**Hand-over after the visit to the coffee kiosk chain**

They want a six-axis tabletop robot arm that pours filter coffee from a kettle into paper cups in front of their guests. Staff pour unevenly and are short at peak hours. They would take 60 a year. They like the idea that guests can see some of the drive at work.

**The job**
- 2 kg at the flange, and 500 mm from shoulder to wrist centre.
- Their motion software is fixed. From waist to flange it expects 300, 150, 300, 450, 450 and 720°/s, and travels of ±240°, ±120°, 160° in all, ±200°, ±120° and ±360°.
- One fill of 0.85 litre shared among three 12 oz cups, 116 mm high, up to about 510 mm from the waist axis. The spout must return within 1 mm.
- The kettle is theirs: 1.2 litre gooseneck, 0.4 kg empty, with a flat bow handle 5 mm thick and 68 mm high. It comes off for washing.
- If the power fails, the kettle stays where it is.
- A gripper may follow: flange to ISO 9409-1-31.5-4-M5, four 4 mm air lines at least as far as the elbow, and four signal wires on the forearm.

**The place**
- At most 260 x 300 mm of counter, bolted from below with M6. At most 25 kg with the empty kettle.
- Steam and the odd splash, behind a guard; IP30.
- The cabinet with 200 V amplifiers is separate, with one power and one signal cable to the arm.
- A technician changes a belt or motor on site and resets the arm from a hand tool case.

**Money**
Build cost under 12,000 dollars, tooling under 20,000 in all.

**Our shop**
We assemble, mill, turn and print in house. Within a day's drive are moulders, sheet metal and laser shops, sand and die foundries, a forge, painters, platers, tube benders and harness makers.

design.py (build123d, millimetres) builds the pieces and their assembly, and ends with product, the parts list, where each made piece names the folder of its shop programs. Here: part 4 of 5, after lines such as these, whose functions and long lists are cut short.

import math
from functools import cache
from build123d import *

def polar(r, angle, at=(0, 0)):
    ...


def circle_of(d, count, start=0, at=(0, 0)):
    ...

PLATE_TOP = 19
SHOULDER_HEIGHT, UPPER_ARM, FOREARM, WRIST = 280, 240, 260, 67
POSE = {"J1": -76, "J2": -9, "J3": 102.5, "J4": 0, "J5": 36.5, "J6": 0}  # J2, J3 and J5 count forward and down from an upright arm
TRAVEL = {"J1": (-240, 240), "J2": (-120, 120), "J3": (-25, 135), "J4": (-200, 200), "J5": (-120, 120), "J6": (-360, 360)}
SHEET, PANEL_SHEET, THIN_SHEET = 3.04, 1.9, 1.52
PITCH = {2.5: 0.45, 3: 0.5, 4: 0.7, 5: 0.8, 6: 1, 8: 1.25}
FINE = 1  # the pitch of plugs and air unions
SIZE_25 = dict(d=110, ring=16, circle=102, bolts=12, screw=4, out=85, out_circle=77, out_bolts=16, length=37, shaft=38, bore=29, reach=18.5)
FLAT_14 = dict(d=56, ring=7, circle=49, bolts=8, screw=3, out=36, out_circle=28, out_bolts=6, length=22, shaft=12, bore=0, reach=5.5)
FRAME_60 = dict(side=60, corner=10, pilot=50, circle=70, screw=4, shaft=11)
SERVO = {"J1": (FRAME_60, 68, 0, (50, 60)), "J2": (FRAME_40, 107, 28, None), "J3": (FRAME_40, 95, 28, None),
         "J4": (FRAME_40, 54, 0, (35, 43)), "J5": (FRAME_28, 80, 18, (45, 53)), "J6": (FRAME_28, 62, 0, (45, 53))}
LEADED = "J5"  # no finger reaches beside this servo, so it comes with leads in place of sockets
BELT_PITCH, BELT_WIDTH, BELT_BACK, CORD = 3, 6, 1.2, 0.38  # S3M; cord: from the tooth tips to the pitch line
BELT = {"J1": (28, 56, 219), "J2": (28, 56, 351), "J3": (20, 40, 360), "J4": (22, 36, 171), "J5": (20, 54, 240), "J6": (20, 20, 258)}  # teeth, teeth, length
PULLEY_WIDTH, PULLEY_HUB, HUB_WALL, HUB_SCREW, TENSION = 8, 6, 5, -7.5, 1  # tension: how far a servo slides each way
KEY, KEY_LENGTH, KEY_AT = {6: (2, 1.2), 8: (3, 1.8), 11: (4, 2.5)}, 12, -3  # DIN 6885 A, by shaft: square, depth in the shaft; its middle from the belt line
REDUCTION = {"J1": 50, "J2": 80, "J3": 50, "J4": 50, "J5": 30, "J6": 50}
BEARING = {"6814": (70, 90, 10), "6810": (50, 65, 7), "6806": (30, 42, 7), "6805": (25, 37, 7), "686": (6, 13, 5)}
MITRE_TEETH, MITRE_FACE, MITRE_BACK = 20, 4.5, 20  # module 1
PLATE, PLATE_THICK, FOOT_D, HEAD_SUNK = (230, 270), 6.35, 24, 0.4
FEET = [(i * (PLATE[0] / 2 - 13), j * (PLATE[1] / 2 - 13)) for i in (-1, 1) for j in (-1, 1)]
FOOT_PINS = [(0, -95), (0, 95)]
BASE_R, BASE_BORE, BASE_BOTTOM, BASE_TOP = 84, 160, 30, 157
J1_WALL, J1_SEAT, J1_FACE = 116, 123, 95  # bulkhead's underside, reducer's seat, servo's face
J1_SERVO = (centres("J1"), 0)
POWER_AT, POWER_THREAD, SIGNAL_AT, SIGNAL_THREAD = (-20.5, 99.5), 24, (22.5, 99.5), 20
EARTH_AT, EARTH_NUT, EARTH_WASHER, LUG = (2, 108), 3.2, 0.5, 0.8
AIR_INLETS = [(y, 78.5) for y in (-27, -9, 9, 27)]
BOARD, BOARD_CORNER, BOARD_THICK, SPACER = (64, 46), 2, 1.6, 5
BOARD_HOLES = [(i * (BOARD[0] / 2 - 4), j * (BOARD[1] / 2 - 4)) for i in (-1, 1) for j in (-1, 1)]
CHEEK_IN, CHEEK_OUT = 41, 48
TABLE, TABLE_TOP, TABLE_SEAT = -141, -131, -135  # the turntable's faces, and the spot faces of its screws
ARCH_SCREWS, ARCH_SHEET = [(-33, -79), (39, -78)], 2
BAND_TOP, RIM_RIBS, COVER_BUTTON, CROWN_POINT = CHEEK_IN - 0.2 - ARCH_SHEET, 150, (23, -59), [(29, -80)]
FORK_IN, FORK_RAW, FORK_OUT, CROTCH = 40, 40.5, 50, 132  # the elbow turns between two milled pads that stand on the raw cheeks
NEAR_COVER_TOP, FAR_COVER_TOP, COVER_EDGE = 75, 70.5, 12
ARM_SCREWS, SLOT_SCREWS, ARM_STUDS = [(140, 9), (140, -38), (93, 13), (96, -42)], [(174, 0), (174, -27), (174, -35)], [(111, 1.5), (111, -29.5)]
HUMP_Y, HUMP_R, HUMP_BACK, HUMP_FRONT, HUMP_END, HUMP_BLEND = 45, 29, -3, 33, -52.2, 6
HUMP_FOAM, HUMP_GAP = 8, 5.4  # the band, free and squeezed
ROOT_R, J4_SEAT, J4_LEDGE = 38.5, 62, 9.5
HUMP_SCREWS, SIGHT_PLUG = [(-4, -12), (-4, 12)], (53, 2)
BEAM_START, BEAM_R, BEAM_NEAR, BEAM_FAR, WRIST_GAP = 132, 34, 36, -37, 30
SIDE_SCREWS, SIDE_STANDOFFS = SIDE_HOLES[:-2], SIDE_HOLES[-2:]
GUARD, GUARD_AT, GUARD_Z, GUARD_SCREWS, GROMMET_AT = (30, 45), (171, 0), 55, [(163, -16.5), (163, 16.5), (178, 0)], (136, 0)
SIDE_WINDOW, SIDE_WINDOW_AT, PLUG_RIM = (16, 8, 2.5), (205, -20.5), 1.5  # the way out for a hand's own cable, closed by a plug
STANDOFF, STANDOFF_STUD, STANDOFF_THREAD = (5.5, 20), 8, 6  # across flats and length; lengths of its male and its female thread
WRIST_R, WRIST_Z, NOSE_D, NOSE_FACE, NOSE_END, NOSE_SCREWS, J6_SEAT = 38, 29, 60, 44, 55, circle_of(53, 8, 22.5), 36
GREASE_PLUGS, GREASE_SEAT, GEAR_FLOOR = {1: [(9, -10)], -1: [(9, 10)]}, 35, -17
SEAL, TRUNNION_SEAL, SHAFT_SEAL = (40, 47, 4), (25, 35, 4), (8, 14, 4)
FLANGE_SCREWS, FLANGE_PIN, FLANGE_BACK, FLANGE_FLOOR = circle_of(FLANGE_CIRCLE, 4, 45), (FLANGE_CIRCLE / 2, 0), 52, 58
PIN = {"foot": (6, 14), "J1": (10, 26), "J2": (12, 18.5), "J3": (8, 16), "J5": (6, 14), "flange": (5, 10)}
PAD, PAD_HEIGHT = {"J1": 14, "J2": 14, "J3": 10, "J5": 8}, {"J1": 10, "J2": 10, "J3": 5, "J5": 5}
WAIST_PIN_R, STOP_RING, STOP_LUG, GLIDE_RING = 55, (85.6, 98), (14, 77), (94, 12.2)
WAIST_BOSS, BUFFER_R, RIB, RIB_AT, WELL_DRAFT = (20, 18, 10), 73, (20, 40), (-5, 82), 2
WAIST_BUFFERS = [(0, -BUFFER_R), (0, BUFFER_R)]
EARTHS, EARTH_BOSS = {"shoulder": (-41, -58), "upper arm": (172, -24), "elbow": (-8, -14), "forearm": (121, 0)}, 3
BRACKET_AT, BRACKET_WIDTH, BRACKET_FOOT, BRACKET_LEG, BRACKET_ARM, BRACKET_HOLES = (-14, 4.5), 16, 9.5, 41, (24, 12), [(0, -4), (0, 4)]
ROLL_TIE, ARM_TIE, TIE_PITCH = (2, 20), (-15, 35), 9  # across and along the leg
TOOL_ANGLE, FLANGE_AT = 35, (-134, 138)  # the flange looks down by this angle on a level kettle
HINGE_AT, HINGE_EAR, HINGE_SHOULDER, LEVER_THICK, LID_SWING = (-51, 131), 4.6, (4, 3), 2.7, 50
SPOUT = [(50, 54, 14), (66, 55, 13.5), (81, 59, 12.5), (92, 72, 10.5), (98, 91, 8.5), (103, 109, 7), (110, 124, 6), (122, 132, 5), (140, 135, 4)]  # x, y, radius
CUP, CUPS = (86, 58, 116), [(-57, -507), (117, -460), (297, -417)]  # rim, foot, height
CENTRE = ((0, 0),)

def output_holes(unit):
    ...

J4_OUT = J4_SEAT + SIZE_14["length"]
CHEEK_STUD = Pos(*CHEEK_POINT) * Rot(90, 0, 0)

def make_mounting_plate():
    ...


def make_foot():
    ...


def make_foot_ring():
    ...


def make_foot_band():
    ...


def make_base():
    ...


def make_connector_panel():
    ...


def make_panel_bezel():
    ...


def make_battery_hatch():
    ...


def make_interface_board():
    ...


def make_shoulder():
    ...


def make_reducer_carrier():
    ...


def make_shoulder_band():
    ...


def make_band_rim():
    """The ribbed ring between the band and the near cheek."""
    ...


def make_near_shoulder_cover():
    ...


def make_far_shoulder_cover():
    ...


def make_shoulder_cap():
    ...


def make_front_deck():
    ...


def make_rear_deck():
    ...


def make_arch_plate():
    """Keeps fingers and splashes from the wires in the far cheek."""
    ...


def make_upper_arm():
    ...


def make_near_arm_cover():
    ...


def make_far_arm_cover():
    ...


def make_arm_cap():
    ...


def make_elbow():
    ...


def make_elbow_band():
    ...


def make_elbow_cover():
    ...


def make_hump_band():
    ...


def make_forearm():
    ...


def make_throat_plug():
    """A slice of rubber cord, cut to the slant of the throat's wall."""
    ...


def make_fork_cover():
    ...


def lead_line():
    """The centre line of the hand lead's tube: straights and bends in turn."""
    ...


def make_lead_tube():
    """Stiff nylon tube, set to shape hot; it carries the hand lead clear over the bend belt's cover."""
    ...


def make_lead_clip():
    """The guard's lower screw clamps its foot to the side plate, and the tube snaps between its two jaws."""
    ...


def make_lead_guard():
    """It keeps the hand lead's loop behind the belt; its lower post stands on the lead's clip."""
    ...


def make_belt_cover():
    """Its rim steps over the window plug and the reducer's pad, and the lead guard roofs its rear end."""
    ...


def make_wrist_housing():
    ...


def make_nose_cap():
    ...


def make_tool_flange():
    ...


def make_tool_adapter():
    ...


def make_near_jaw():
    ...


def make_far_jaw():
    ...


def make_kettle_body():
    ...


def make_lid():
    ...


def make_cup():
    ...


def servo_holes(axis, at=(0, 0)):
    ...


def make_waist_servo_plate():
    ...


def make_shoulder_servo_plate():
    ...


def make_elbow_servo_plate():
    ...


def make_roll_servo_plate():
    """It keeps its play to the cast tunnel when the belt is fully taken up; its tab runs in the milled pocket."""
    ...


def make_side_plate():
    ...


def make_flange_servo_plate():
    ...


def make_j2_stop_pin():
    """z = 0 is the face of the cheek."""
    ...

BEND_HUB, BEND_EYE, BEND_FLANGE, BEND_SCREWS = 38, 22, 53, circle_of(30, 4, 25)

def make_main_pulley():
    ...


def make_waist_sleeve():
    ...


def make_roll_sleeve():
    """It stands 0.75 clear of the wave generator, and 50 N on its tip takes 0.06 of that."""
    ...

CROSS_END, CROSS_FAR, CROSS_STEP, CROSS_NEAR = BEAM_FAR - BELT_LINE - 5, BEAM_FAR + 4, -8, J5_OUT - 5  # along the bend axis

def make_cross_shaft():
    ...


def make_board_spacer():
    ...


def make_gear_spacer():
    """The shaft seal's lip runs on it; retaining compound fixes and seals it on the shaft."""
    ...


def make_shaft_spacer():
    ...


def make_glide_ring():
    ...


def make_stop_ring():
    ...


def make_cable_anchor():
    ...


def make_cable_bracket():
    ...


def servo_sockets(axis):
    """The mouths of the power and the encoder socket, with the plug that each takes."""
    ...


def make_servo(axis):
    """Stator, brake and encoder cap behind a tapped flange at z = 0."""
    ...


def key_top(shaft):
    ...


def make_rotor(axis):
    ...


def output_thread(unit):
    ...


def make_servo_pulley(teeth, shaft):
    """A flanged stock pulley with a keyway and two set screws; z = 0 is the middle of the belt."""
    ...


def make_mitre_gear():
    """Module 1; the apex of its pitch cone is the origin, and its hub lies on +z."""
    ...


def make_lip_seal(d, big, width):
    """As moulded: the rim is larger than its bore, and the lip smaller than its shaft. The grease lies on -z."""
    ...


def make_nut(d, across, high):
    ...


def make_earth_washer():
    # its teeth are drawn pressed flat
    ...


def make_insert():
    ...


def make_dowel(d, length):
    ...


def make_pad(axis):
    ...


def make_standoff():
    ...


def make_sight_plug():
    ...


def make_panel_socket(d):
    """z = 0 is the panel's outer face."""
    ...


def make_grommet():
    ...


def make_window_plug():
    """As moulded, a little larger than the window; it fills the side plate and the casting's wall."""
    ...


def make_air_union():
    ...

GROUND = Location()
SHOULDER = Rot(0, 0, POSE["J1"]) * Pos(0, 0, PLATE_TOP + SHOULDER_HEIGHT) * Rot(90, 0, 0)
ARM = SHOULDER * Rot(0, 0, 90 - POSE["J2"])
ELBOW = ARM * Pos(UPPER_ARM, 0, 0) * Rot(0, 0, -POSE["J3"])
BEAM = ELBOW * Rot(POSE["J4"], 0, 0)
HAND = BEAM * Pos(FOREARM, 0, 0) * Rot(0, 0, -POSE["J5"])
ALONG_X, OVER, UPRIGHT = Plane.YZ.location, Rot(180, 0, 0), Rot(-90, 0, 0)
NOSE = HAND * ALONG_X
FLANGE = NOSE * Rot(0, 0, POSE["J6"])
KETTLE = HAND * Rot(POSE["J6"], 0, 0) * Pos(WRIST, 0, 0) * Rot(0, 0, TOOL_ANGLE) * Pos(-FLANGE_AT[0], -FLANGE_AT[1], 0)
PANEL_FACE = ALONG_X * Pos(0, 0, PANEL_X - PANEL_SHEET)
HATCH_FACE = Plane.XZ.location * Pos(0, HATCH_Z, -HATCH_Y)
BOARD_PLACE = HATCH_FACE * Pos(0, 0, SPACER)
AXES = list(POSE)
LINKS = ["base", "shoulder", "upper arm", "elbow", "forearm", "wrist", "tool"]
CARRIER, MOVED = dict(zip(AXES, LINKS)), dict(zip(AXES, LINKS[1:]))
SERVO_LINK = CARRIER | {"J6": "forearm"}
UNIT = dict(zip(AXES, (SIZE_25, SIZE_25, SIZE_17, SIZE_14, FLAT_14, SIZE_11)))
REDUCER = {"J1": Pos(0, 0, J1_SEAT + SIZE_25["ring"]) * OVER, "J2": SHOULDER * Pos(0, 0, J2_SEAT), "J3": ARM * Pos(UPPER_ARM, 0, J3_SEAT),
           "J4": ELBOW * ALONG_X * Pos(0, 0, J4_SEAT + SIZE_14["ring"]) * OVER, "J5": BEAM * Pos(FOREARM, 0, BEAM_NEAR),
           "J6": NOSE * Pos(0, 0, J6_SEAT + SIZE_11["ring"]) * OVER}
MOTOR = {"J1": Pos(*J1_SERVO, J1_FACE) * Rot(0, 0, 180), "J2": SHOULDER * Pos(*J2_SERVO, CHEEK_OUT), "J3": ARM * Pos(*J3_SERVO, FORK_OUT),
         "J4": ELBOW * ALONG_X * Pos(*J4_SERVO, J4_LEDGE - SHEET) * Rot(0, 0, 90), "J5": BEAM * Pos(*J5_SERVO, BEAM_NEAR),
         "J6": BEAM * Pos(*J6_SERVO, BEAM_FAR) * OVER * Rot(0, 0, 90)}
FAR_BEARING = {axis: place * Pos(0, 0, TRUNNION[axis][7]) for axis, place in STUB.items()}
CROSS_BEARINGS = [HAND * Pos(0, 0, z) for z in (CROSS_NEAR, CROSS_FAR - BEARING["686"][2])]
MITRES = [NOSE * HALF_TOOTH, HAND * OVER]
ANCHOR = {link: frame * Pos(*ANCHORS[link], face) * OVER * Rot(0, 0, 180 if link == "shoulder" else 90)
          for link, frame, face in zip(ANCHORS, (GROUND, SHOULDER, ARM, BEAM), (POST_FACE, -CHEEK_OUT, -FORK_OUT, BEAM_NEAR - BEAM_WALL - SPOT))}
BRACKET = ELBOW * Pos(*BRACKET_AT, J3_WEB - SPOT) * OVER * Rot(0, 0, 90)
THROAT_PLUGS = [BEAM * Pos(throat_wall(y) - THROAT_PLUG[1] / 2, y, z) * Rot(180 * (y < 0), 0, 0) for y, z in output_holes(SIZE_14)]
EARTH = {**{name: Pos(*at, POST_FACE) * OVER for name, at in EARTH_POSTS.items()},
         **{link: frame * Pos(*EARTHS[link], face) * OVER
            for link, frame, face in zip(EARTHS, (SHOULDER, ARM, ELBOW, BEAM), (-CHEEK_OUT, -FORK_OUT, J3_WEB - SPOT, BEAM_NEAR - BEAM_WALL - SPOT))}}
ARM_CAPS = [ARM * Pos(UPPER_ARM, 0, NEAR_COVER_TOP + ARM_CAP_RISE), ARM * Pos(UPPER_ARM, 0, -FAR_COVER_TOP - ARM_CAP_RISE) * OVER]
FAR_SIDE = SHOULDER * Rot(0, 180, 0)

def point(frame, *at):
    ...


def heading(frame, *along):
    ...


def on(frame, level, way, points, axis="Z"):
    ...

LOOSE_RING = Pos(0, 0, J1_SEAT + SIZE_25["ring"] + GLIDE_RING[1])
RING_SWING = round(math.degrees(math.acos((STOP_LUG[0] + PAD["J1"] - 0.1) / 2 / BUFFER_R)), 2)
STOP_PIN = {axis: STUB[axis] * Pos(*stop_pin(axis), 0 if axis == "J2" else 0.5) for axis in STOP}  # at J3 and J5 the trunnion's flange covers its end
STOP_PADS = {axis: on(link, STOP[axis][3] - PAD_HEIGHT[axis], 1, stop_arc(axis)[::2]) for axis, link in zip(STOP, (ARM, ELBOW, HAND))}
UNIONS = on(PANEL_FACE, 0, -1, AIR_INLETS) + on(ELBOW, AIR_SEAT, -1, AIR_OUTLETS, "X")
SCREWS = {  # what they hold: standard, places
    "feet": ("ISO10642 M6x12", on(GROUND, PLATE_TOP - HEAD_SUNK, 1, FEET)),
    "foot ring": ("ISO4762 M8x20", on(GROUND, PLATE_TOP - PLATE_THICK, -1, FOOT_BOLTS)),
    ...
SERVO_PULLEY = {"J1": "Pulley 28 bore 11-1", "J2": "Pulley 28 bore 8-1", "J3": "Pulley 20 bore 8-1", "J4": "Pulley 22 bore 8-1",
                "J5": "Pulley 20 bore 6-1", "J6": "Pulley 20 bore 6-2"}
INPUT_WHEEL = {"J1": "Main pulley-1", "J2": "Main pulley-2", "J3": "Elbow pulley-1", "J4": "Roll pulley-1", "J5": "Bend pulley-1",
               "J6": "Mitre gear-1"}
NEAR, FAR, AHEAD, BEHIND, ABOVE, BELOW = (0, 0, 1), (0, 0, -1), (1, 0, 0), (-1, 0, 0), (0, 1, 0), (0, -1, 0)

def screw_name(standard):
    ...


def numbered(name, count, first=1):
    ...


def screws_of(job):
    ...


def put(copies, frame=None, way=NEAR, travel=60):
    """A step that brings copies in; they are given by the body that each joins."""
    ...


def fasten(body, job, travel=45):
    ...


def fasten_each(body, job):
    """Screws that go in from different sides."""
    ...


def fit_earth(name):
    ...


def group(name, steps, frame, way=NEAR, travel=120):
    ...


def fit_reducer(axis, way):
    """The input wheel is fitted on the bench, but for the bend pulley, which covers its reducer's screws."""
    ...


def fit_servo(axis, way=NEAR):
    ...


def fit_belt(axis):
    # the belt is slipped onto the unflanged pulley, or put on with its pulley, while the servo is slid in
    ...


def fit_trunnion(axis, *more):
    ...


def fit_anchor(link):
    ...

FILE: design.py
def order():
    foot = [put({"base": ["Foot ring-1"]}), put({"base": numbered("Foot pin", 2)}, GROUND, FAR)]
    hatch = [put({"base": ["Battery hatch-1"]}), put({"base": numbered("Insert", 4)}, HATCH_FACE),
             put({"base": numbered("Board spacer", 4)}, HATCH_FACE), put({"base": ["Interface board-1"]}, HATCH_FACE), fasten("base", "board")]
    panel = [put({"base": ["Connector panel-1"]}), put({"base": ["Power socket-1", "Signal socket-1", *numbered("Air union", 4)]}, PANEL_FACE, FAR),
             put({"base": ["Power socket nut-1", "Signal socket nut-1", *numbered("Union nut", 4)]}, PANEL_FACE), fasten("base", "earth"),
             *(put({"base": [copy]}, PANEL_FACE) for copy in ("Earth washer-1", *numbered("Earth nut", 2)))]
    wrist = [put({"wrist": ["Wrist housing-1"]}), put({"wrist": ["Outer ring 686-1"], "cross shaft": ["Inner ring 686-1"]}, HAND),
             put({"wrist": numbered("J5 stop pad", 2)}, HAND, FAR)]
    forearm = [put({"forearm": ["Forearm-1"]}), put({"forearm": ["Roll sleeve-1"]}, BEAM, BEHIND), *fasten_each("forearm", "forearm points"),
               fasten("forearm", "beam points")]
    cross = [put({"cross shaft": ["Cross shaft-1"]}), put({"cross shaft": ["Mitre gear-2"]}, HAND, FAR), fasten("cross shaft", "cross gear"),
             put({"cross shaft": ["Gear spacer-1"]}, HAND, FAR), put({"cross shaft": ["Shaft spacer-1"]}, HAND)]
    # Each hose is pushed onto its barb on the bench, and fed in through the union's own hole
    hoses = [step for k, union in enumerate(numbered("Air union", 4, 5), 1) for step in group(f"hose {k}", [put({"elbow": [union]})], ELBOW, BEHIND, 60)]
    return [
        put({"base": ["Base-1"]}), *fit_reducer("J1", FAR), *fit_servo("J1", FAR), fit_belt("J1"),
        *fit_earth("base"), *fit_anchor("base"), put({"base": numbered("J1 stop pad", 2)}, GROUND),
        put({"base": ["Glide ring-1"]}, GROUND), put({"stop ring": ["Stop ring-1"]}, GROUND),
        *group("shoulder", [put({"shoulder": ["Shoulder-1"]}), put({"shoulder": ["Waist pin-1", "Waist sleeve-1"]}, GROUND, FAR)], GROUND),
        fasten("shoulder", "J1 output", 230),
        *fit_servo("J2"), put({"shoulder": ["Front deck-1"]}, SHOULDER, AHEAD, 120), put({"shoulder": ["Rear deck-1"]}, SHOULDER, BEHIND),
        fasten("shoulder", "deck", 220), put({"shoulder": ["Arch plate-1"]}, SHOULDER, FAR), fasten("shoulder", "arch"),
        {"group": "carrier", "steps": [put({"shoulder": ["Reducer carrier-1"]}), *(put({"shoulder": [copy]}, SHOULDER) for copy in ("Shoulder band-1", "Band rim-1"))]},
        {"put": ["@carrier"], "path": [heading(SHOULDER, 0, 0, -10), heading(SHOULDER, 0, 160, 0)]}, fasten("shoulder", "carrier"),
        *group("upper arm", [put({"upper arm": ["Upper arm-1"]}), put({"upper arm": numbered("J2 stop pad", 2)}, ARM, FAR),
                             *fasten_each("upper arm", "upper arm points"), put({"upper arm": ["Cover nut-3"]}, ARM, BELOW),
                             fasten("upper arm", "cheek stud")], ARM, AHEAD, 170),
        *fit_reducer("J2", NEAR), fit_belt("J2"), fasten("upper arm", "J2 output", 90), *fit_trunnion("J2"),
        {**put({"upper arm": ["Cable post-1"]}), "path": [heading(ARM, 0, 0, 6), heading(ARM, 0, -90, 0)]},
        *group("elbow", [put({"elbow": ["Elbow-1"]}), put({"elbow": numbered("J3 stop pad", 2)}, ELBOW, FAR),
                         *hoses, put({"elbow": ["Cable bracket-1"]}, ELBOW, FAR, 80), fasten("elbow", "bracket", 80),
                         put({"elbow": ["Elbow band-1"]}, ELBOW), fasten("elbow", "elbow band"), *fasten_each("elbow", "elbow points")], ARM, AHEAD, 140),
        *fit_reducer("J3", NEAR), fasten("elbow", "J3 output", 100), *fit_trunnion("J3"), *fit_servo("J3"), fit_belt("J3"),
        *fit_reducer("J4", FAR), put({"elbow": ["Sight plug-1"]}, ELBOW, AHEAD),
        # The roll belt goes onto its pulley through the empty hump, before the harness is threaded through both
        fit_belt("J4"), *group("forearm", forearm, BEAM, AHEAD), fasten("forearm", "J4 output", 220),
        put({"forearm": numbered("Throat plug", len(THROAT_PLUGS))}, BEAM, AHEAD, 100),
        *(step for link in EARTHS for step in fit_earth(link)), *fit_anchor("shoulder"), *fit_anchor("upper arm"), *fit_anchor("forearm"),
        *fit_servo("J4", FAR),
        *group("wrist", wrist, BEAM, AHEAD), *fit_reducer("J5", NEAR), fasten("wrist", "J5 output", 80),
        put({"wrist": ["Trunnion seal-1"]}, HAND, FAR), *group("cross shaft", cross, HAND, FAR),
        *fit_trunnion("J5", put({"forearm": ["Outer ring 686-2"], "cross shaft": ["Inner ring 686-2"]}, HAND), put({"forearm": ["Shaft seal-1"]}, HAND)),
        put({"cross shaft": ["Key 2-3"]}, HAND, AHEAD, 10), put({"cross shaft": ["Pulley 20 bore 6-3"]}, HAND, FAR),
        *fasten_each("cross shaft", "cross pulley"), *fit_reducer("J6", FAR),
        *group("nose", [put({"wrist": ["Nose cap-1"]}), put({"wrist": ["Lip seal-1"]}, NOSE)], NOSE), fasten("wrist", "nose cap"),
        put({"tool": ["Tool flange-1"]}, FLANGE), fasten("tool", "J6 output"), *fasten_each("wrist", "grease ports"),
        *fit_servo("J5"), put({"forearm": numbered("Standoff", len(SIDE_STANDOFFS))}, BEAM),
        put({"forearm": ["Grommet-1", "Window plug-1"]}, BEAM), fit_belt("J5"), *fit_servo("J6"), fit_belt("J6"),
        # The panel comes with its pigtails; they, its earth lead and the hoses are connected through the base's open bottom
        *group("panel", panel, PANEL_FACE, FAR), put({"base": ["Panel bezel-1"]}, PANEL_FACE, FAR), fasten("base", "panel"), *fit_earth("inlet"),
        *group("hatch", hatch, HATCH_FACE, FAR), fasten("base", "hatch"),
        put({"base": ["Foot band-1"]}, GROUND, FAR), *group("foot", foot, GROUND, FAR), fasten("base", "base"),
        put({"shoulder": ["Far shoulder cover-1"]}, FAR_SIDE), fasten("shoulder", "far shoulder"),
        put({"shoulder": ["Near shoulder cover-1"]}, SHOULDER),
        fasten("shoulder", "near shoulder crown"), fasten("shoulder", "near shoulder rim"), put({"shoulder": ["Shoulder cap-1"]}, SHOULDER),
        fasten("shoulder", "shoulder cap"), fasten("shoulder", "crown point"),
        *group("near cover", [put({"upper arm": ["Near arm cover-1"]}), fasten("upper arm", "cover studs"),
                              put({"upper arm": numbered("Cover nut", 2)}, ARM)], ARM), fasten("upper arm", "near arm"),
        put({"upper arm": ["Arm cap-1"]}, ARM), fasten("upper arm", "near cap"),
        put({"upper arm": ["Far arm cover-1"]}, ARM, FAR), fasten("upper arm", "far arm"),
        put({"upper arm": ["Arm cap-2"]}, ARM, FAR), fasten("upper arm", "far cap"),
        *group("hump cover", [put({"elbow": ["Elbow cover-1"]}), put({"elbow": ["Hump band-1"]}, ELBOW, AHEAD)], ELBOW, BEHIND),
        fasten("elbow", "elbow cover"),
        put({"forearm": ["Fork cover-1"]}, BEAM, FAR), fasten("forearm", "fork cover"),
        put({"forearm": ["Belt cover-1"]}, BEAM), fasten("forearm", "belt cover"), *(put({"forearm": [copy]}, BEAM) for copy in ("Lead clip-1", "Lead guard-1")),
        fasten("forearm", "guard"), fasten("forearm", "valve points"), put({"forearm": ["Lead tube-1"]}, BEAM),
        put({"base": ["Mounting plate-1"]}, GROUND, FAR), fasten("base", "foot ring"),
        put({"base": numbered("Foot", 4)}, GROUND, FAR), fasten("base", "feet"),
        *group("adapter", [put({"tool": ["Tool adapter-1"]}), put({"tool": ["Dowel-1"]}, FLANGE, FAR)], FLANGE), fasten("tool", "adapter"),
        # The jaws close on tongue and bow from the sides; for washing, the bow slides out once its two screws are out
        put({"tool": ["Far jaw-1"]}, KETTLE, FAR), put({"tool": ["Kettle body-1"], "lid": ["Lid-1"]}, KETTLE, AHEAD, 120),
        put({"tool": ["Near jaw-1"]}, KETTLE), fasten("tool", "heel"), fasten("tool", "tongue"), fasten("tool", "handle"),
        put({"base": numbered("Cup", len(CUPS))}, GROUND),
    ]


# The controller stands in a cabinet of its own; its two cables end at the panel's sockets.
# 200 V three-phase, from one servo amplifier for each axis: power socket, its pigtail, arm harness, the motor's power plug (U, V, W, PE); 1.5 A rated and 4.5 A peak at most.
# 24 V, 0.3 A each, from the controller's brake outputs: power socket, arm harness, pins 5 and 6 of the power plugs of J2, J3 and J5.
# The power socket's back is potted, so nothing live can be touched through the hatch; the cell is changed with the stop button pressed.
# Earth: the pigtail bonds the panel's screw and the base, and a lead runs on from the base to each link up to the forearm, 0.06 ohm in all; nothing electric lies beyond J5.
# The cast covers are earthed through their bare rims and their screws.
# 5 V, 0.5 A, from the controller: signal socket, the board's 1 A fuse, the six encoders.
# Each encoder has three single wires for its supplies, and a twisted RS-485 pair in a served screen and thin FEP. The board joins the screens to pin 19 of the signal socket.
# 3.6 V, 0.2 mA, from the board's lithium cell through a diode and a resistor: keeps the encoders' turn counts while the controller is off.
# 24 V, 0.3 A, and two inputs for a hand, from a fused output of the controller that is off with the kettle: the lead in the tube, its cores capped.
# The stop button and the guard cut the amplifiers' contactor and the brakes' 24 V in the cabinet, and the spring brakes close.
# No jacket, tape or tie binds the bundles between their anchors, so each strand twists by itself along the whole free length; they are tied at mid-travel.
# J1, J2 and J3 lie in a wide, open braid against chafing, and ask 390, 380 and 350 degrees a metre: hoses bear 450, data pairs 1000, wires 2000 and more.
# J4 lies bare and greased, 140 of its 295 on the axis, and asks 660 degrees a metre: its fine pairs bear 1300, its wires 2500 and more.
AMPS = dict(zip(AXES, (1.5, 1.3, 0.9, 0.6, 0.5, 0.4)))
POWER_CORES = {"U": "red", "V": "white", "W": "black", "PE": "green-yellow", "BRAKE+": "yellow", "BRAKE-": "brown"}
HAND_CORES = {"HAND_24V": "pink", "HAND_IN1": "violet", "HAND_IN2": "blue", "HAND_0V": "grey"}
ENCODER_COLOURS = ["red", "black", "orange", "screen", "blue", "violet"]
DATA_PAIR, FINE_PAIR = ("1x2xAWG28 screened robot cable", 1.8), ("1x2xAWG30 screened robot cable", 1.4)  # the fine one crosses J4
POWER_PINS, SIGNAL_PINS = [*circle_of(18, 14), *circle_of(12, 10), *circle_of(6, 6), (0, 0)], [*circle_of(14, 12), *circle_of(7, 6), (0, 0)]
# Inline pairs: housing, link, its frame, place, the way to the half that brings the supply. Those in the base pass through their socket's hole and nut
INLINE = {"arm power": ("Nano-Fit 2x6", "base", GROUND, (-28, -32, 68), ABOVE), "fore power": ("Nano-Fit 2x7", "base", GROUND, (-28, -32, 58), ABOVE),
          "hand signal": ("DF11 2x2", "base", GROUND, (-54, -14, 60), ABOVE),
          "wrist power": ("Nano-Fit 2x6", "elbow", ELBOW, (0, -35, -17), AHEAD), "wrist signal": ("DF11 2x8", "elbow", ELBOW, (0, -26, -17), AHEAD),
          "J5 power": ("Nano-Fit 2x3", "forearm", BEAM, (129, 16, -10), NEAR), "J5 encoder": ("DF11 2x3", "forearm", BEAM, (140, 18, -10), NEAR)}
POWER_PLUGS = {"arm power": AXES[1:3], "fore power": AXES[3:]}
BASE_TURN = [-22, -59, 85]  # the branches gather here, ahead of the tie


def encoder_nets(axis):
    return ["+5V", "GND", "VBAT", "SCREEN", f"{axis}_SD+", f"{axis}_SD-"]


def led(frame, *points):
    return [point(frame, *at) for at in points]


def hold(frame, at, along, **more):
    return {"at": point(frame, *at), "along": heading(frame, *along), **more}


def end_on(copy, by, mouth, **more):
    return {"on": copy, "by": by, "at": point(mouth, 0, 0, 0), "out": heading(mouth, *NEAR), **more}


def socket_back(socket, by, at, pins):
    back = PANEL_FACE * Pos(*at, 11)
    return end_on(socket, by, back, pins={str(k): point(back, *pin, 0) for k, pin in enumerate(pins, 1)})


def earth_lug(link, frame, out):
    place = EARTH[link]
    return {f"{link} earth": {"on": screws_of(f"{link} earth")[0], "by": "ring M4", "at": point(place, 0, 0, 0), "out": heading(frame, *out),
                              "row": heading(place, *NEAR)}}


def inline(other, way, *names, **more):
    """The halves of inline pairs that bring the supply (way 1) or take it on (-1)."""
    return {name: {"by": by, "body": link, "at": point(frame, *at), "out": heading(frame, *(way * v for v in out)),
                   "row": heading(frame, *(NEAR if out == AHEAD else AHEAD)), "mates": f"{other}.{name}", **more}
            for name in names for by, link, frame, at, out in [INLINE[name]]}


def servo_plugs(*axes):
    return {f"{axis} {job}": end_on(f"{axis} servo-1", plug[0], MOTOR[axis] * mouth.location, row=heading(MOTOR[axis], *AHEAD), fitted_in_place=True,
                                    keyed="by its label and the length of its branch")
            for axis in axes for job, (mouth, plug) in zip(("power", "encoder"), servo_sockets(axis))}


def encoder_wires(axis, source, first, plug=None, start=0):
    """The supplies, from the pins after the first of a source to the encoder, or to those after the start of a plug on the way."""
    return [[encoder_nets(axis)[pin - 1], f"{source}.{first + pin}", f"{plug or axis + ' encoder'}.{start + pin}", f"AWG28 flex PTFE {ENCODER_COLOURS[pin - 1]}", 0.08]
            for pin in (1, 2, 3)]


def data_pair(cable, axis, source, first, plug=None, start=0):
    return {"kind": cable[0], "d": cable[1], "from": source, "to": plug or f"{axis} encoder",
            "cores": [[encoder_nets(axis)[pin - 1], str(first + pin), str(start + pin), ENCODER_COLOURS[pin - 1], 0.05] for pin in (5, 6, 4)]}


def motor_cores(axes):
    """Net, the motor's pin, wire and amps."""
    return [("PE" if core == "PE" else f"{axis}_{core}", f"{axis} power.{pin}", f"AWG26 flex PTFE 600 V {colour}",
             *([] if core == "PE" else [AMPS[axis] if pin < 4 else 0.3]))
            for axis in axes for pin, (core, colour) in enumerate(list(POWER_CORES.items())[:6 if SERVO[axis][2] else 4], 1)]


def hand_wires(source, first, plug, start):
    return [[net, f"{source}.{first + k}", f"{plug}.{start + k}", f"AWG26 flex PTFE {colour}", 0.3] for k, (net, colour) in enumerate(HAND_CORES.items(), 1)]


def bond(source, end, gauge=18):
    return ["PE", source, end, f"AWG{gauge} flex PTFE green-yellow"]


WRIST_AXES = AXES[4:]
WRIST_BOND, WRIST_HAND = f"wrist power.{len(motor_cores(WRIST_AXES)) + 1}", 6 * len(WRIST_AXES)

def pigtails():
    """Crimped, potted and soldered to the panel's sockets on the bench."""
    fitted = {"after": screws_of("inlet earth")[0]}
    cores = motor_cores(AXES[:1]) + [(net, f"{plug}.{k}", *wire) for plug, axes in POWER_PLUGS.items() for k, (net, _, *wire) in enumerate(motor_cores(axes), 1)]
    nets = ["+5V_IN", "GND", *(net for axis in AXES for net in encoder_nets(axis)[4:])]
    power = {
        "name": "Power pigtail", "after": "Earth nut-1",
        "ends": {"power": socket_back("Power socket-1", "mould", POWER_AT, POWER_PINS),
                 "earth": {"on": "Earth nut-1", "by": "ring M4", "at": point(PANEL_FACE, *EARTH_AT, PANEL_SHEET + EARTH_WASHER + EARTH_NUT),
                           "out": [0, 0, -1], "row": [1, 0, 0]},
                 "inlet earth": earth_lug("inlet", GROUND, ABOVE)["inlet earth"] | fitted, "J1 power": servo_plugs("J1")["J1 power"] | fitted,
                 **inline("Arm", 1, *POWER_PLUGS, **fitted)},
        "holds": {"branch": hold(GROUND, (-36, -8, 86), FAR)},
        "runs": [["power", 32, "branch"], ["earth", 38, "branch"], ["inlet earth", 45, "branch"],
                 ["branch", 130, [-26, -12, 56], [-8, -36, 52], [30, -45, 47], "J1 power"], ["branch", 32, "arm power"], ["branch", 39, "fore power"]],
        "wires": [*([net, f"power.{k}", *rest] for k, (net, *rest) in enumerate(cores, 1)),
                  bond(f"power.{len(POWER_PINS)}", "earth.1"), bond("earth.1", "inlet earth.1")],
    }
    signal = {
        "name": "Signal pigtail", "after": "Earth nut-1",
        "ends": {"signal": socket_back("Signal socket-1", "solder", SIGNAL_AT, SIGNAL_PINS), "controller": {"board": "Interface board-1", "ref": "J1"},
                 **inline("Arm", 1, "hand signal", **fitted)},
        "holds": {"branch": hold(GROUND, (-36, 22, 72), FAR)},
        "runs": [["signal", 48, "branch"], {"via": ["branch", 130, [-44, 34, 50], [-40, 52, 44], [-26, 40, 50], [-16, 26, 66], "controller"], "cover": "twisted"},
                 ["branch", 50, "hand signal"]],
        "wires": [*([net, f"signal.{k + 1}", f"controller.{k + 1}", f"AWG26 PTFE {ENCODER_COLOURS[k if k < 2 else 4 + k % 2]}", 0.5 if k < 2 else 0.05]
                    for k, net in enumerate(nets)),
                  ["SCREEN", f"signal.{len(SIGNAL_PINS)}", f"controller.{len(nets) + 1}", "AWG24 PTFE green"], *hand_wires("signal", len(nets), "hand signal", 0)],
    }
    return [power, signal]


def servo_leads():
    """The bend servo's own leads run along the beam's upper wall to plugs in the open window."""
    outlets = [MOTOR[LEADED] * Pos(-10, 12, -z) * Rot(0, -90, 0) for z in SERVO[LEADED][3][::-1]]
    power, encoder = ({"name": f"J5 {job} lead", "after": screws_of("J5 plate")[0],
                       "ends": {"servo": end_on("J5 servo-1", "lead", outlet, pitch=1, row=heading(BEAM, *NEAR)), **inline("Forearm", -1, f"J5 {job}")},
                       "runs": [["servo", length, *led(BEAM, *way), f"J5 {job}"]]}
                      for job, outlet, length, way in zip(("power", "encoder"), outlets, (75, 70), ([(172, 19, -21), (142, 15, -28)], [(172, 22, -13), (152, 21, -23)])))
    return [power | {"wires": [[net, plug, f"servo.{k}", *wire] for k, (net, plug, *wire) in enumerate(motor_cores([LEADED]), 1)]},
            encoder | {"wires": encoder_wires(LEADED, "servo", 0), "cables": [data_pair(FINE_PAIR, LEADED, "servo", 0)]}]


def arm_wires():
    wrist = [(net, f"wrist power.{k}", *wire) for k, (net, _, *wire) in enumerate(motor_cores(WRIST_AXES), 1)]
    cores = zip(POWER_PLUGS, (motor_cores(AXES[1:3]), motor_cores(AXES[3:4]) + wrist))
    lugs = [f"{link} earth.1" for link in LINKS[:4]]
    return [*([net, f"{plug}.{k}", *rest] for plug, wires in cores for k, (net, *rest) in enumerate(wires, 1)),
            *(bond(*pair) for pair in zip(lugs, lugs[1:])), bond(lugs[-1], WRIST_BOND, 20), *hand_wires("hand signal", 0, "wrist signal", WRIST_HAND)]


def harnesses():
    lines, laid, tube = range(1, 5), screws_of("forearm anchor")[0], lead_line()
    waist = {"name": "Waist encoder", "after": laid,
             "ends": {"board": {"board": "Interface board-1", "ref": "J2"}, "J1 encoder": servo_plugs("J1")["J1 encoder"]},
             "holds": {"servo": hold(GROUND, (J1_SERVO[0] - FRAME_60["side"] / 2 - 0.8, 0, 32), BELOW, by="tape", on="J1 servo-1")},
             "runs": [{"via": ["board", 150, [22, 38, 56], [44, 48, 36], [20, 42, 31], "servo", 75, [18, -34, 32], [36, -44, 34], "J1 encoder"], "cover": "grey braid"}],
             "wires": encoder_wires("J1", "board", 0), "cables": [data_pair(DATA_PAIR, "J1", "board", 0)]}
    encoders = [(axis, "wrist signal", 6 * k) for k, axis in enumerate(WRIST_AXES)]
    forearm = {
        "name": "Forearm", "after": laid,
        "ends": {**inline("Arm", -1, "wrist power", "wrist signal", fitted_in_place=True), **earth_lug("forearm", BEAM, (*polar(1, -60), 0)),
                 **inline("J5 power lead", 1, "J5 power", fitted_in_place=True), **inline("J5 encoder lead", 1, "J5 encoder", fitted_in_place=True),
                 **servo_plugs("J6"),
                 "hand": {"by": "open", "pitch": 0.8, "body": "forearm", "at": point(BEAM, *tube[-1] @ 1 + tube[-1] % 1 * 4), "out": heading(BEAM, *-(tube[-1] % 1))}},
        "holds": {"roll": hold(BRACKET, (BRACKET_AT[1], *ROLL_TIE), BELOW, tie="Cable bracket-1"),
                  "forearm": hold(ANCHOR["forearm"], (4.5, 0, 9.5), ABOVE, tie="Cable anchor-4"),
                  "tube": hold(BEAM, tube[-1] @ 0.7, tube[-1] % 0.7, by="glue", on="Lead tube-1")},  # a plug of silicone holds the lead and shuts steam out
        "runs": [
            ["wrist power", 70, *led(ELBOW, (-22, -30, -17), (-34, -14, -10)), "roll"],
            ["wrist signal", 65, *led(ELBOW, (-20, -24, -17), (-33, -12, -10)), "roll"],
            ["roll", 295, *led(ELBOW, (12, 0, 0), (60, 0, 0), (102, 0, 0)),
             *led(BEAM, (124, -3, -2), (143, -19, -10), (175, -22, -14), (195, -22, 1), (178, -21, 18)), "forearm"],
            ["forearm", 70, *led(BEAM, (128, -12, 19), (125, 6, 18)), "J5 power"],
            ["forearm", 80, *led(BEAM, (130, -12, 20), (130, 8, 21), (138, 17, 12)), "J5 encoder"],
            ["forearm", 60, *led(BEAM, (122, -10, 14)), "J6 power"],
            ["forearm", 56, *led(BEAM, (123, -9, 17)), "J6 encoder"],
            ["forearm", 32, "forearm earth"],
            {"via": ["forearm", 312, *led(BEAM, (134, -12, 20), (136, -1, 25), *(edge @ t for edge in tube for t in (0, 0.3, 0.6))), "tube", 18, "hand"],
             "cover": "twisted"},
        ],
        "wires": [*([net, f"wrist power.{k}", *rest] for k, (net, *rest) in enumerate(motor_cores(WRIST_AXES), 1)),
                  bond(WRIST_BOND, "forearm earth.1", 20), *hand_wires("wrist signal", WRIST_HAND, "hand", 0),
                  *(wire for encoder in encoders for wire in encoder_wires(*encoder))],
        "cables": [data_pair(FINE_PAIR, *encoder) for encoder in encoders],
    }
    encoders = [(axis, "board", 6 * k, *(("wrist signal", 6 * WRIST_AXES.index(axis)) if axis in WRIST_AXES else ())) for k, axis in enumerate(AXES[1:])]
    arm = {
        "name": "Arm", "after": laid,
        "ends": {**inline("Power pigtail", -1, *POWER_PLUGS), **inline("Signal pigtail", -1, "hand signal"),
                 "board": {"board": "Interface board-1", "ref": "J3"},
                 **earth_lug("base", GROUND, (*polar(1, 225), 0)), **earth_lug("shoulder", SHOULDER, AHEAD), **earth_lug("upper arm", ARM, ABOVE),
                 **earth_lug("elbow", ELBOW, AHEAD), **inline("Forearm", 1, "wrist power", "wrist signal", fitted_in_place=True),
                 **{f"air {k}": end_on(f"Air union-{k}", "fitting", place * Pos(0, 0, -10) * OVER, after=f"Air union-{k}" if k > 4 else "@panel")
                    for k, place in enumerate(UNIONS, 1)}, **servo_plugs(*AXES[1:4])},
        "holds": {"base": hold(ANCHOR["base"], (15.7, 0, 9.5), BELOW, tie="Cable anchor-1"),
                  "shoulder": hold(SHOULDER, (15, -63, -60.3), ABOVE, tie="Cable anchor-2"),
                  "upper arm": hold(ARM, (150, 8.6, -58.5), AHEAD, tie="Cable anchor-3"),
                  "elbow": hold(BRACKET, (BRACKET_FOOT + 6.5, *ARM_TIE), FAR, tie="Cable bracket-1")},
        "runs": [
            ["arm power", 60, [-30, -52, 74], "base"], ["fore power", 70, [-32, -54, 66], "base"], ["hand signal", 100, [-54, -32, 60], [-46, -48, 70], BASE_TURN, "base"],
            ["base earth", 45, "base"],
            {"via": ["board", 185, [-14, 28, 58], [-44, 10, 54], [-46, -38, 66], BASE_TURN, "base"], "cover": "grey braid"},
            *([f"air {k}", length, [-44, y - 10, 77], BASE_TURN, "base"] for k, (y, _), length in zip(lines, AIR_INLETS, (85, 105, 115, 135))),
            {"via": ["base", 545, [24, -60, 80], [33, -59, 61], [24, -60, 41], [0, -61, 33], [-30, -54, 33], [-49, -32, 33], [-40, -7, 34], [-14, 0, 44], [0, 0, 74],
                     [0, 0, 150],
                     *led(SHOULDER, (4, -119, -5), (8, -115, -28), (14, -121, -50), (26, -112, -63), (25, -92, -62)), "shoulder"], "cover": "grey braid"},
            ["shoulder", 105, *led(SHOULDER, (5, -46, -58), (-10, -62, -60), (-16, -92, -70)), "J2 power"],
            ["shoulder", 135, *led(SHOULDER, (2, -42, -58), (-16, -62, -62), (-12, -98, -70), (-20, -114, -72)), "J2 encoder"],
            ["shoulder", 65, *led(SHOULDER, (4, -46, -58), (-16, -52, -57)), "shoulder earth"],
            {"via": ["shoulder", 276, *led(SHOULDER, (8, -25, -60), (0, -2, -42)),
                     *led(ARM, (12, 2, -18), (50, 9, -13), (95, 16, -21), (112, 16, -40), (128, 10, -57)), "upper arm"], "cover": "grey braid"},
            ["upper arm", 95, *led(ARM, (164, 0, -58), (150, -7, -59), (116, -8, -60)), "J3 power"],
            ["upper arm", 102, *led(ARM, (167, -4, -58), (154, -15, -58), (136, -14, -59), (116, -18, -60)), "J3 encoder"],
            ["upper arm", 40, "upper arm earth"],
            {"via": ["upper arm", 190, *led(ARM, (186, 14, -60), (210, 25, -60), (234, 23, -59), (244, 9, -49), (237, 1, -34)), "elbow"], "cover": "grey braid"},
            *(["elbow", length, f"air {k + 4}"] for k, length in zip(lines, (40, 50, 47, 54))),
            ["elbow", 78, *led(ELBOW, (-8, -10, 8), (-24, -8, 10), (-29, 4, 8)), "J4 power"],
            ["elbow", 85, *led(ELBOW, (-8, -10, 9), (-26, -7, 11), (-36, 6, 8)), "J4 encoder"],
            ["elbow", 45, "elbow earth"],
            ["elbow", 75, *led(ELBOW, (3, -22, 8), (18, -31, 0)), "wrist power"], ["elbow", 72, *led(ELBOW, (4, -20, 6), (18, -26, -2)), "wrist signal"],
        ],
        "wires": [*arm_wires(), *(wire for encoder in encoders for wire in encoder_wires(*encoder))],
        "cables": [*({"kind": "black PU hose 4x2.5", "d": 4, "from": f"air {k}", "to": f"air {k + 4}"} for k in lines),
                   *(data_pair(DATA_PAIR, *encoder) for encoder in encoders)],
    }
    return [arm, forearm, waist, *pigtails(), *servo_leads()]


WHITE, BRIGHT, ZINC, BLACK = "#f3f2ee paint", "polished stainless steel", "zinc steel", "black plastic"
MADE = {  # material and finish: pieces
    ("aluminium A356", WHITE): ["Base", "Shoulder", "Upper arm", "Elbow", "Forearm", "Wrist housing",  # treated to T6 before milling
                                "Near shoulder cover", "Far shoulder cover", "Near arm cover", "Far arm cover", "Fork cover"],
    ("ABS V0", WHITE): ["Shoulder cap", "Panel bezel", "Battery hatch", "Front deck", "Rear deck", "Elbow cover"],
    ("ABS", BLACK): ["Lead guard"],
    ("ABS", "white plastic"): ["Lead clip"],
    ("copolyester", "clear"): ["Belt cover"],
    ("acetal (POM)", "white plastic"): ["Band rim"],
    ("acetal (POM)", BLACK): ["Foot band", "Shoulder band", "Elbow band", "Waist sleeve", "Board spacer", "Glide ring", "Arch plate"],
    ("FR4", "green plastic"): ["Interface board"],
    ("foam", "black foam"): ["Hump band"],
    ("rubber EPDM", "white rubber"): ["Throat plug"],
    ("PA6", "#b5a3c6 plastic"): ["Lead tube"],
    ("aluminium 6061-T6", "aluminium"): ["Foot ring", "Reducer carrier", "J2 trunnion", "J3 trunnion", "J5 trunnion", "Main pulley", "Elbow pulley",
                                         "Roll pulley", "Roll sleeve", "Shaft spacer"],
    ("aluminium 6061-T6", WHITE): ["Bend pulley", "Nose cap", "Tool adapter", "Near jaw", "Far jaw"],
    ("aluminium 5052-H32", WHITE): ["Arm cap", "Pulley flange"],
    ("mild steel S235", "black paint"): ["Mounting plate", "Foot", "Connector panel"],
    ("mild steel S235", WHITE): ["Side plate"],
    ("mild steel S235", ZINC): ["Waist servo plate", "Shoulder servo plate", "Elbow servo plate", "Roll servo plate", "Flange servo plate",
                                "Cable anchor", "Cable bracket", "Stop ring"],
    ("stainless steel 303", "stainless steel"): ["Cross shaft", "Gear spacer", "Tool flange"],
    ("steel C45", "blackened steel"): ["J2 stop pin"],
}
WATTS = dict(zip(AXES, (200, 150, 100, 50, 40, 30)))
UNIT_NAME = dict(zip(AXES, ("size 25 hollow", "size 25 hollow", "size 17 hollow", "size 14 hollow", "size 14 flat", "size 11")))
GRAMS = dict(zip(AXES, ((780, 1440), (680, 1440), (540, 630), (290, 450), (260, 260), (180, 170))))  # servo, reducer
REDUCER_LIMITS = dict(zip(AXES, ((55, 98), (87, 137), (26, 34), (6.9, 18), (6.8, 9), (5.5, 8.3))))  # N m on the mean, and at start and stop
SPEED = dict(zip(AXES, (300, 150, 300, 450, 450, 720)))  # degrees a second
RATED_RPM, TOP_RPM, OVERLOAD, EFFICIENCY = 3000, 6500, 3, 0.68


def rating(axis):
    """What the servo gives through belt and reducer, as far as the reducer bears it."""
    (small, large, _), (mean, peak) = BELT[axis], REDUCER_LIMITS[axis]
    torque = WATTS[axis] / (RATED_RPM * math.pi / 30) * large / small * (REDUCTION[axis] + 1) * EFFICIENCY
    return {"rated": round(min(torque, mean), 1), "peak": round(min(OVERLOAD * torque, peak), 1), "speed": SPEED[axis]}


def thread(d, start, end, male=False, pitch=None):
    return {"male": male, "d": d, "pitch": pitch or PITCH[d], "from": list(start), "to": list(end)}


def threads(d, start, end, points):
    return [thread(d, (*at, start), (*at, end)) for at in points]


def bought(name, finish, grams, *tapped_holes):
    return {"bought": name, "finish": finish, "grams": round(grams, 1), **({"threads": list(tapped_holes)} if tapped_holes else {})}


def pieces():
    listed = {name: {"folder": name.lower().replace(" ", "_"), "material": material, "finish": finish} for (material, finish), names in MADE.items()
              for name in names}
    listed |= {screw_name(standard): {"bought": standard, "finish": ZINC if any(word in standard for word in (" M3", " M8", "7380")) else "blackened steel"}
               for standard, _ in SCREWS.values()}
    for d, length in ((3, 14), (4, 12), (4, 14)):
        listed[f"Washer screw M{d}x{length}"] = bought(f"socket cap screw M{d}x{length}, class 12.9, with captive washer", "blackened steel",
                                                       d**2 * (length + 12) / 160, thread(d, (0, 0, 0), (0, 0, -length), True))
    for axis, unit in UNIT.items():
        (frame, _, brake, _), (servo_grams, unit_grams), face = SERVO[axis], GRAMS[axis], unit["ring"] - unit["length"]
        servo = f"AC servo motor 200 V {WATTS[axis]} W, {RATED_RPM} to {TOP_RPM} rpm, {frame['side']} mm frame, keyed shaft, absolute encoder" + (", 24 V brake" if brake else "")
        reducer = f"strain wave reducer {UNIT_NAME[axis]} {REDUCTION[axis]}:1, sealed, with crossed roller bearing"
        hub = threads(3, unit["ring"] + unit["reach"], unit["ring"] + 0.5, BEND_SCREWS) if unit is FLAT_14 else []
        listed |= {f"{axis} servo": bought(servo, "black paint", 0.8 * servo_grams, *threads(frame["screw"], 0, -7.5, servo_holes(axis))),
                   f"{axis} rotor": bought(servo, "steel", 0.2 * servo_grams),
                   f"{axis} flexspline": bought(reducer, "steel", 0.4 * unit_grams),
                   f"{axis} circular spline": bought(reducer, "steel", 0.4 * unit_grams,
                                                     *threads(unit["screw"], face, face + output_thread(unit), output_holes(unit))),
                   f"{axis} wave generator": bought(reducer, "steel", 0.2 * unit_grams, *hub),
                   f"{axis} belt": {**bought(f"timing belt S3M {BELT[axis][2]} x {BELT_WIDTH}", "black rubber", BELT[axis][2] / 70),
                                    "material": "rubber CR"}}
    for teeth, shaft in ((28, 11), (28, 8), (22, 8), (20, 8), (20, 6)):
        hub = shaft / 2 + HUB_WALL
        listed[f"Pulley {teeth} bore {shaft}"] = bought(f"timing pulley S3M {teeth} teeth, bore {shaft} with keyway", "aluminium", teeth**2 / 50,
                                                        thread(3, (hub, 0, HUB_SCREW), (key_top(shaft), 0, HUB_SCREW)),
                                                        thread(3, (0, hub, HUB_SCREW), (0, shaft / 2, HUB_SCREW)))
    for wide, _ in KEY.values():
        listed[f"Key {wide}"] = bought(f"parallel key DIN 6885 A {wide}x{wide}x{KEY_LENGTH}", "steel", wide**2 * KEY_LENGTH / 135)
    for ring in ("Inner", "Outer"):
        listed |= {f"{ring} ring {number}": bought("ball bearing {} 2RS {}x{}x{}".format(number, *BEARING[number]), "steel", grams / 2)
                   for number, grams in (("6814", 134), ("6810", 52), ("6806", 24), ("6805", 22), ("686", 2.8))}
    for name, size, grams in (("Lip seal", SEAL, 3), ("Trunnion seal", TRUNNION_SEAL, 3), ("Shaft seal", SHAFT_SEAL, 0.8)):
        listed[name] = {**bought("shaft lip seal {}x{}x{}".format(*size), "black rubber", grams), "material": "rubber NBR"}
    for axis in PAD:
        listed[f"{axis} stop pad"] = {**bought(f"urethane buffer {PAD[axis]} x {PAD_HEIGHT[axis]}, 90 Shore A", "black rubber",
                                               PAD[axis] ** 2 * PAD_HEIGHT[axis] / 1000), "material": "TPU"}
    for name, job in {"Foot pin": "foot", "Waist pin": "J1", "J3 stop pin": "J3", "J5 stop pin": "J5", "Dowel": "flange"}.items():
        listed[name] = {"bought": "ISO2338 {}x{}".format(*PIN[job])}
    for name, grams in (("Kettle body", 360), ("Lid", 40)):
        listed[name] = {**bought("gooseneck kettle 1.2 l with hinged lid, food grade", BRIGHT, grams), "material": "stainless steel 304"}
    return listed | {
        "Mitre gear": bought("mitre bevel gear module 1, 20 teeth, hardened, bore 6", "steel", 17,
                             thread(3, (8, 0, MITRE_BACK - 3.5), (3, 0, MITRE_BACK - 3.5))),
        "Grommet": {**bought("grommet 6 x 9 for a 3 mm wall", "white rubber", 0.4), "material": "rubber EPDM"},
        "Window plug": {**bought("rectangular blanking plug for a 16 x 8 opening", "black rubber", 1.8), "material": "rubber EPDM"},
        "Power socket": bought("circular panel socket, shell 24, 31 pins, 350 V 5 A, crimp contacts, potted back", "nickel", 45, thread(POWER_THREAD, (0, 0, 0), (0, 0, -11), True, FINE)),
        "Signal socket": bought("circular panel socket M23, 19 pins", "nickel", 40, thread(SIGNAL_THREAD, (0, 0, 0), (0, 0, -11), True, 1.5)),
        "Power socket nut": bought("lock nut M24x1", "nickel", 5, thread(POWER_THREAD, (0, 0, 0), (0, 0, 3), pitch=FINE)),
        "Signal socket nut": bought("lock nut M20x1.5", "nickel", 4, thread(SIGNAL_THREAD, (0, 0, 0), (0, 0, 3), pitch=1.5)),
        "Air union": bought("barbed bulkhead union for 4 mm hose, M8x1", "nickel", 5, thread(8, (0, 0, 0), (0, 0, -10), True, FINE)),
        "Union nut": {"bought": "ISO4035 M8x1"},
        "Cable post": bought("hexagon standoff M3 x 36, brass", "brass", 9, thread(3, (0, 0, 0), (0, 0, -4.5), True)),
        "Standoff": bought(f"hexagon standoff M3 x {STANDOFF[1]}, male and female, steel, with nylon patch", ZINC, 3.9, thread(3, (0, 0, 0), (0, 0, -STANDOFF_STUD), True),
                           *threads(3, STANDOFF[1], STANDOFF[1] - STANDOFF_THREAD, CENTRE)),
        "Sight plug": bought("screw plug M10x1 with hexagon socket", "stainless steel", 9, thread(10, (0, 0, 0), (0, 0, -5), True, FINE)),
        "Insert": {"bought": "INSERT M3x4"}, "Cover nut": {"bought": "ISO4032 M3"}, "Earth nut": {"bought": "ISO4032 M4"},
        "Earth washer": bought("toothed lock washer DIN 6798 A 4.3", ZINC, 0.2),
        "Cup": {**bought("paper cup 12 oz", "#34489c paint", 10), "material": "card", "prop": True},
    }


def hinge(name, on_body, moves, frame, **more):
    return {"name": name, "type": "hinge", "on": on_body, "moves": moves, "at": point(frame, 0, 0, 0), "axis": heading(frame, *FAR), **more}


def joints():
    # The controller holds these ranges; J1, J2, J3 and J5 have hard stops a little beyond them
    # J4's encoder counts turns on the cell while the power is off. If it loses the count, J4 is zeroed with the fork cover off: its wires lie straight only at the true zero
    listed = [hinge(axis, CARRIER[axis], MOVED[axis], REDUCER[axis], range=[end - POSE[axis] for end in TRAVEL[axis]]) for axis in AXES]
    listed += [hinge(f"{axis} input", CARRIER[axis], f"{axis} input", REDUCER[axis]) for axis in AXES]
    listed += [hinge(f"{axis} rotor", SERVO_LINK[axis], f"{axis} rotor", MOTOR[axis]) for axis in AXES]
    listed += [hinge("stop ring", "base", "stop ring", LOOSE_RING * OVER, range=[-RING_SWING, RING_SWING])]
    return listed + [hinge("cross shaft", "wrist", "cross shaft", CROSS_BEARINGS[0]),
                     hinge("lid", "tool", "lid", KETTLE * Pos(*HINGE_AT) * OVER, range=[0, LID_SWING], holds_by="hand")]


def couples():
    listed = [{"follows": f"{axis} input", "drive": axis, "ratio": REDUCTION[axis] + 1,
               "between": [f"{axis} wave generator-1", f"{axis} circular spline-1"], "unit": True} for axis in AXES]
    listed += [{"follows": f"{axis} rotor", "drive": f"{axis} input", "between": [SERVO_PULLEY[axis], INPUT_WHEEL[axis]], "belt": f"{axis} belt-1"}
               for axis in AXES[:5]]
    return listed + [{"follows": "cross shaft", "drive": "J6 input", "ratio": -1, "between": ["Mitre gear-2", "Mitre gear-1"]},
                     {"follows": "J6 rotor", "drive": "cross shaft", "between": [SERVO_PULLEY["J6"], "Pulley 20 bore 6-3"], "belt": "J6 belt-1"}]


def from_pose(*angles):
    return {axis: round(angle - POSE[axis], 1) for axis, angle in zip(AXES, angles)}


def over_cup(cup, height, tilt):
    """The joint moves that hold the spout's tip over a cup, with the kettle tilted forward."""
    tip = Vector(SPOUT[-1][0] - FLANGE_AT[0], SPOUT[-1][1] - FLANGE_AT[1]) + Vector(*polar(WRIST, -TOOL_ANGLE))
    wrist = Vector(math.hypot(*cup), height - PLATE_TOP - SHOULDER_HEIGHT) - tip.rotate(Axis.Z, -tilt)
    fold = math.acos((wrist.length**2 - UPPER_ARM**2 - FOREARM**2) / (2 * UPPER_ARM * FOREARM))
    lean = math.atan2(wrist.X, wrist.Y) - math.atan2(FOREARM * math.sin(fold), UPPER_ARM + FOREARM * math.cos(fold))
    return from_pose(*map(math.degrees, (math.atan2(cup[1], cup[0]), lean, fold)), 0, 90 + TOOL_ANGLE + tilt - math.degrees(lean + fold), 0)


def held_level(waist, lean, fold, yaw):
    """The joint moves that hold the kettle level, with its spout turned aside by the wrist."""
    turn = Rot(0, 0, lean + fold - 90) * Rot(0, yaw, 0) * Rot(0, 0, -TOOL_ANGLE)
    x, y, z = (heading(turn, *way) for way in (AHEAD, ABOVE, NEAR))
    return from_pose(waist, lean, fold, *map(math.degrees, (math.atan2(-x[2], -x[1]), math.acos(x[0]), math.atan2(-z[0], y[0]))))


if __name__ == "__main__":
    foot, board_spacer, anchor, arm_cap, insert, union = make_foot(), make_board_spacer(), make_cable_anchor(), make_arm_cap(), make_insert(), make_air_union()
    main_pulley, pulley_6, mitre, throat_plug = make_main_pulley(), make_servo_pulley(20, 6), make_mitre_gear(), make_throat_plug()
    assembly = Compound(children=[
        Pos(0, 0, PLATE_TOP - PLATE_THICK) * make_mounting_plate(),  # Mounting plate-1
        *[Pos(*at) * foot for at in FEET],  # Foot
        GROUND * make_foot_ring(),  # Foot ring-1
        GROUND * make_foot_band(),  # Foot band-1
        GROUND * make_base(),  # Base-1
        Pos(0, 0, J1_FACE) * make_waist_servo_plate(),  # Waist servo plate-1
        PANEL_FACE * make_connector_panel(),  # Connector panel-1
        GROUND * make_panel_bezel(),  # Panel bezel-1
        PANEL_FACE * Pos(*POWER_AT) * OVER * make_panel_socket(POWER_THREAD),  # Power socket-1
        PANEL_FACE * Pos(*SIGNAL_AT) * OVER * make_panel_socket(SIGNAL_THREAD),  # Signal socket-1
        PANEL_FACE * Pos(*POWER_AT, PANEL_SHEET) * make_nut(POWER_THREAD, 27, 3),  # Power socket nut-1
        PANEL_FACE * Pos(*SIGNAL_AT, PANEL_SHEET) * make_nut(SIGNAL_THREAD, 23, 3),  # Signal socket nut-1
        *[place * union for place in UNIONS],  # Air union
        *[place * make_nut(8, 13, 4) for place in on(PANEL_FACE, PANEL_SHEET, 1, AIR_INLETS)],  # Union nut
        *[PANEL_FACE * Pos(*EARTH_AT, PANEL_SHEET + EARTH_WASHER + z) * make_nut(4, 7, EARTH_NUT) for z in (0, EARTH_NUT + LUG)],  # Earth nut
        PANEL_FACE * Pos(*EARTH_AT, PANEL_SHEET) * make_earth_washer(),  # Earth washer-1
        *[place * Pos(0, 0, LUG) * make_earth_washer() for place in EARTH.values()],  # Earth washer
        GROUND * make_battery_hatch(),  # Battery hatch-1
        BOARD_PLACE * make_interface_board(),  # Interface board-1
        *[place * board_spacer for place in on(BOARD_PLACE, -SPACER, 1, BOARD_HOLES)],  # Board spacer
        *[Pos(*at, PLATE_TOP - 6) * make_dowel(*PIN["foot"]) for at in FOOT_PINS],  # Foot pin
        LOOSE_RING * Pos(0, 0, -GLIDE_RING[1]) * make_glide_ring(),  # Glide ring-1
        LOOSE_RING * make_stop_ring(),  # Stop ring-1
        SHOULDER * Pos(-WAIST_PIN_R, TABLE_TOP + WAIST_BOSS[2] - PIN["J1"][1] - 1) * UPRIGHT * make_dowel(*PIN["J1"]),  # Waist pin-1
        STOP_PIN["J2"] * make_j2_stop_pin(),  # J2 stop pin-1
        STOP_PIN["J3"] * make_dowel(*PIN["J3"]),  # J3 stop pin-1
        STOP_PIN["J5"] * make_dowel(*PIN["J5"]),  # J5 stop pin-1
        *[place * make_pad("J1") for place in on(GROUND, BASE_TOP - PAD_HEIGHT["J1"], 1, WAIST_BUFFERS)],  # J1 stop pad
        *[place * make_pad("J2") for place in STOP_PADS["J2"]],  # J2 stop pad
        *[place * make_pad("J3") for place in STOP_PADS["J3"]],  # J3 stop pad
        *[place * make_pad("J5") for place in STOP_PADS["J5"]],  # J5 stop pad
        SHOULDER * make_shoulder(),  # Shoulder-1
        Pos(0, 0, J1_SEAT + SIZE_25["length"]) * make_waist_sleeve(),  # Waist sleeve-1
        SHOULDER * make_reducer_carrier(),  # Reducer carrier-1
        SHOULDER * make_shoulder_band(),  # Shoulder band-1
        SHOULDER * Pos(0, 0, BAND_TOP) * make_band_rim(),  # Band rim-1
        SHOULDER * Pos(0, 0, CHEEK_OUT) * make_shoulder_servo_plate(),  # Shoulder servo plate-1
        SHOULDER * make_near_shoulder_cover(),  # Near shoulder cover-1
        FAR_SIDE * make_far_shoulder_cover(),  # Far shoulder cover-1
        SHOULDER * make_shoulder_cap(),  # Shoulder cap-1
        SHOULDER * make_front_deck(),  # Front deck-1
        SHOULDER * make_rear_deck(),  # Rear deck-1
        SHOULDER * Pos(0, 0, -CHEEK_OUT - ARCH_SHEET) * make_arch_plate(),  # Arch plate-1
        ARM * make_upper_arm(),  # Upper arm-1
        ARM * Pos(0, 0, FORK_OUT) * make_elbow_servo_plate(),  # Elbow servo plate-1
        ARM * make_near_arm_cover(),  # Near arm cover-1
        ARM * make_far_arm_cover(),  # Far arm cover-1

        *[place * arm_cap for place in ARM_CAPS],  # Arm cap
        *[place * make_nut(3, 5.5, 2.4) for place in on(ARM, NEAR_COVER_TOP, 1, ARM_STUDS)],  # Cover nut
        ARM * CHEEK_STUD * make_nut(3, 5.5, 2.4),  # Cover nut-3
        ELBOW * make_elbow(),  # Elbow-1
        BRACKET * make_cable_bracket(),  # Cable bracket-1
        ELBOW * make_elbow_band(),  # Elbow band-1
        ELBOW * ALONG_X * Pos(0, 0, J4_LEDGE - SHEET) * make_roll_servo_plate(),  # Roll servo plate-1
        ELBOW * ALONG_X * Pos(0, 0, HUMP_BACK - (HUMP_GAP + HUMP_FOAM) / 2) * make_hump_band(),  # Hump band-1
        ELBOW * make_elbow_cover(),  # Elbow cover-1
        ELBOW * ALONG_X * Pos(*SIGHT_PLUG, HUMP_FRONT) * make_sight_plug(),  # Sight plug-1
        BEAM * make_forearm(),  # Forearm-1
        BEAM * ALONG_X * Pos(0, 0, J4_OUT) * make_roll_sleeve(),  # Roll sleeve-1
        BEAM * Pos(0, 0, BEAM_NEAR) * make_side_plate(),  # Side plate-1
        BEAM * Pos(*GROMMET_AT, BEAM_NEAR) * make_grommet(),  # Grommet-1
        BEAM * Pos(*SIDE_WINDOW_AT, BEAM_NEAR + SHEET) * make_window_plug(),  # Window plug-1
        *[place * throat_plug for place in THROAT_PLUGS],  # Throat plug
        BEAM * Pos(0, 0, BEAM_FAR - SHEET) * make_flange_servo_plate(),  # Flange servo plate-1
        BEAM * make_fork_cover(),  # Fork cover-1
        *[place * make_standoff() for place in on(BEAM, BEAM_NEAR + SHEET, 1, SIDE_STANDOFFS)],  # Standoff
        BEAM * make_belt_cover(),  # Belt cover-1
        BEAM * make_lead_guard(),  # Lead guard-1
        BEAM * make_lead_clip(),  # Lead clip-1
        BEAM * make_lead_tube(),  # Lead tube-1
        HAND * make_wrist_housing(),  # Wrist housing-1
        HAND * Pos(0, 0, GEAR_FLOOR - 0.5) * OVER * make_lip_seal(*TRUNNION_SEAL),  # Trunnion seal-1
        FAR_BEARING["J5"] * Pos(0, 0, BEARING["6805"][2] + 1) * OVER * make_lip_seal(*SHAFT_SEAL),  # Shaft seal-1
        HAND * make_cross_shaft(),  # Cross shaft-1
        HAND * Pos(0, 0, CROSS_FAR) * make_gear_spacer(),  # Gear spacer-1
        HAND * Pos(0, 0, CROSS_STEP) * make_shaft_spacer(),  # Shaft spacer-1
        *[place * mitre for place in MITRES],  # Mitre gear
        NOSE * make_nose_cap(),  # Nose cap-1
        NOSE * Pos(0, 0, NOSE_END - SEAL[2]) * make_lip_seal(*SEAL),  # Lip seal-1
        FLANGE * make_tool_flange(),  # Tool flange-1
        FLANGE * Pos(*FLANGE_PIN, WRIST - 6) * make_dowel(5, 10),  # Dowel-1
        FLANGE * Pos(0, 0, WRIST) * make_tool_adapter(),  # Tool adapter-1
        KETTLE * make_near_jaw(),  # Near jaw-1
        KETTLE * make_far_jaw(),  # Far jaw-1
        KETTLE * make_kettle_body(),  # Kettle body-1
        KETTLE * make_lid(),  # Lid-1
        *[Pos(*at) * make_cup() for at in CUPS],  # Cup
        MOTOR["J1"] * make_servo("J1"),  # J1 servo-1
        MOTOR["J1"] * make_rotor("J1"),  # J1 rotor-1
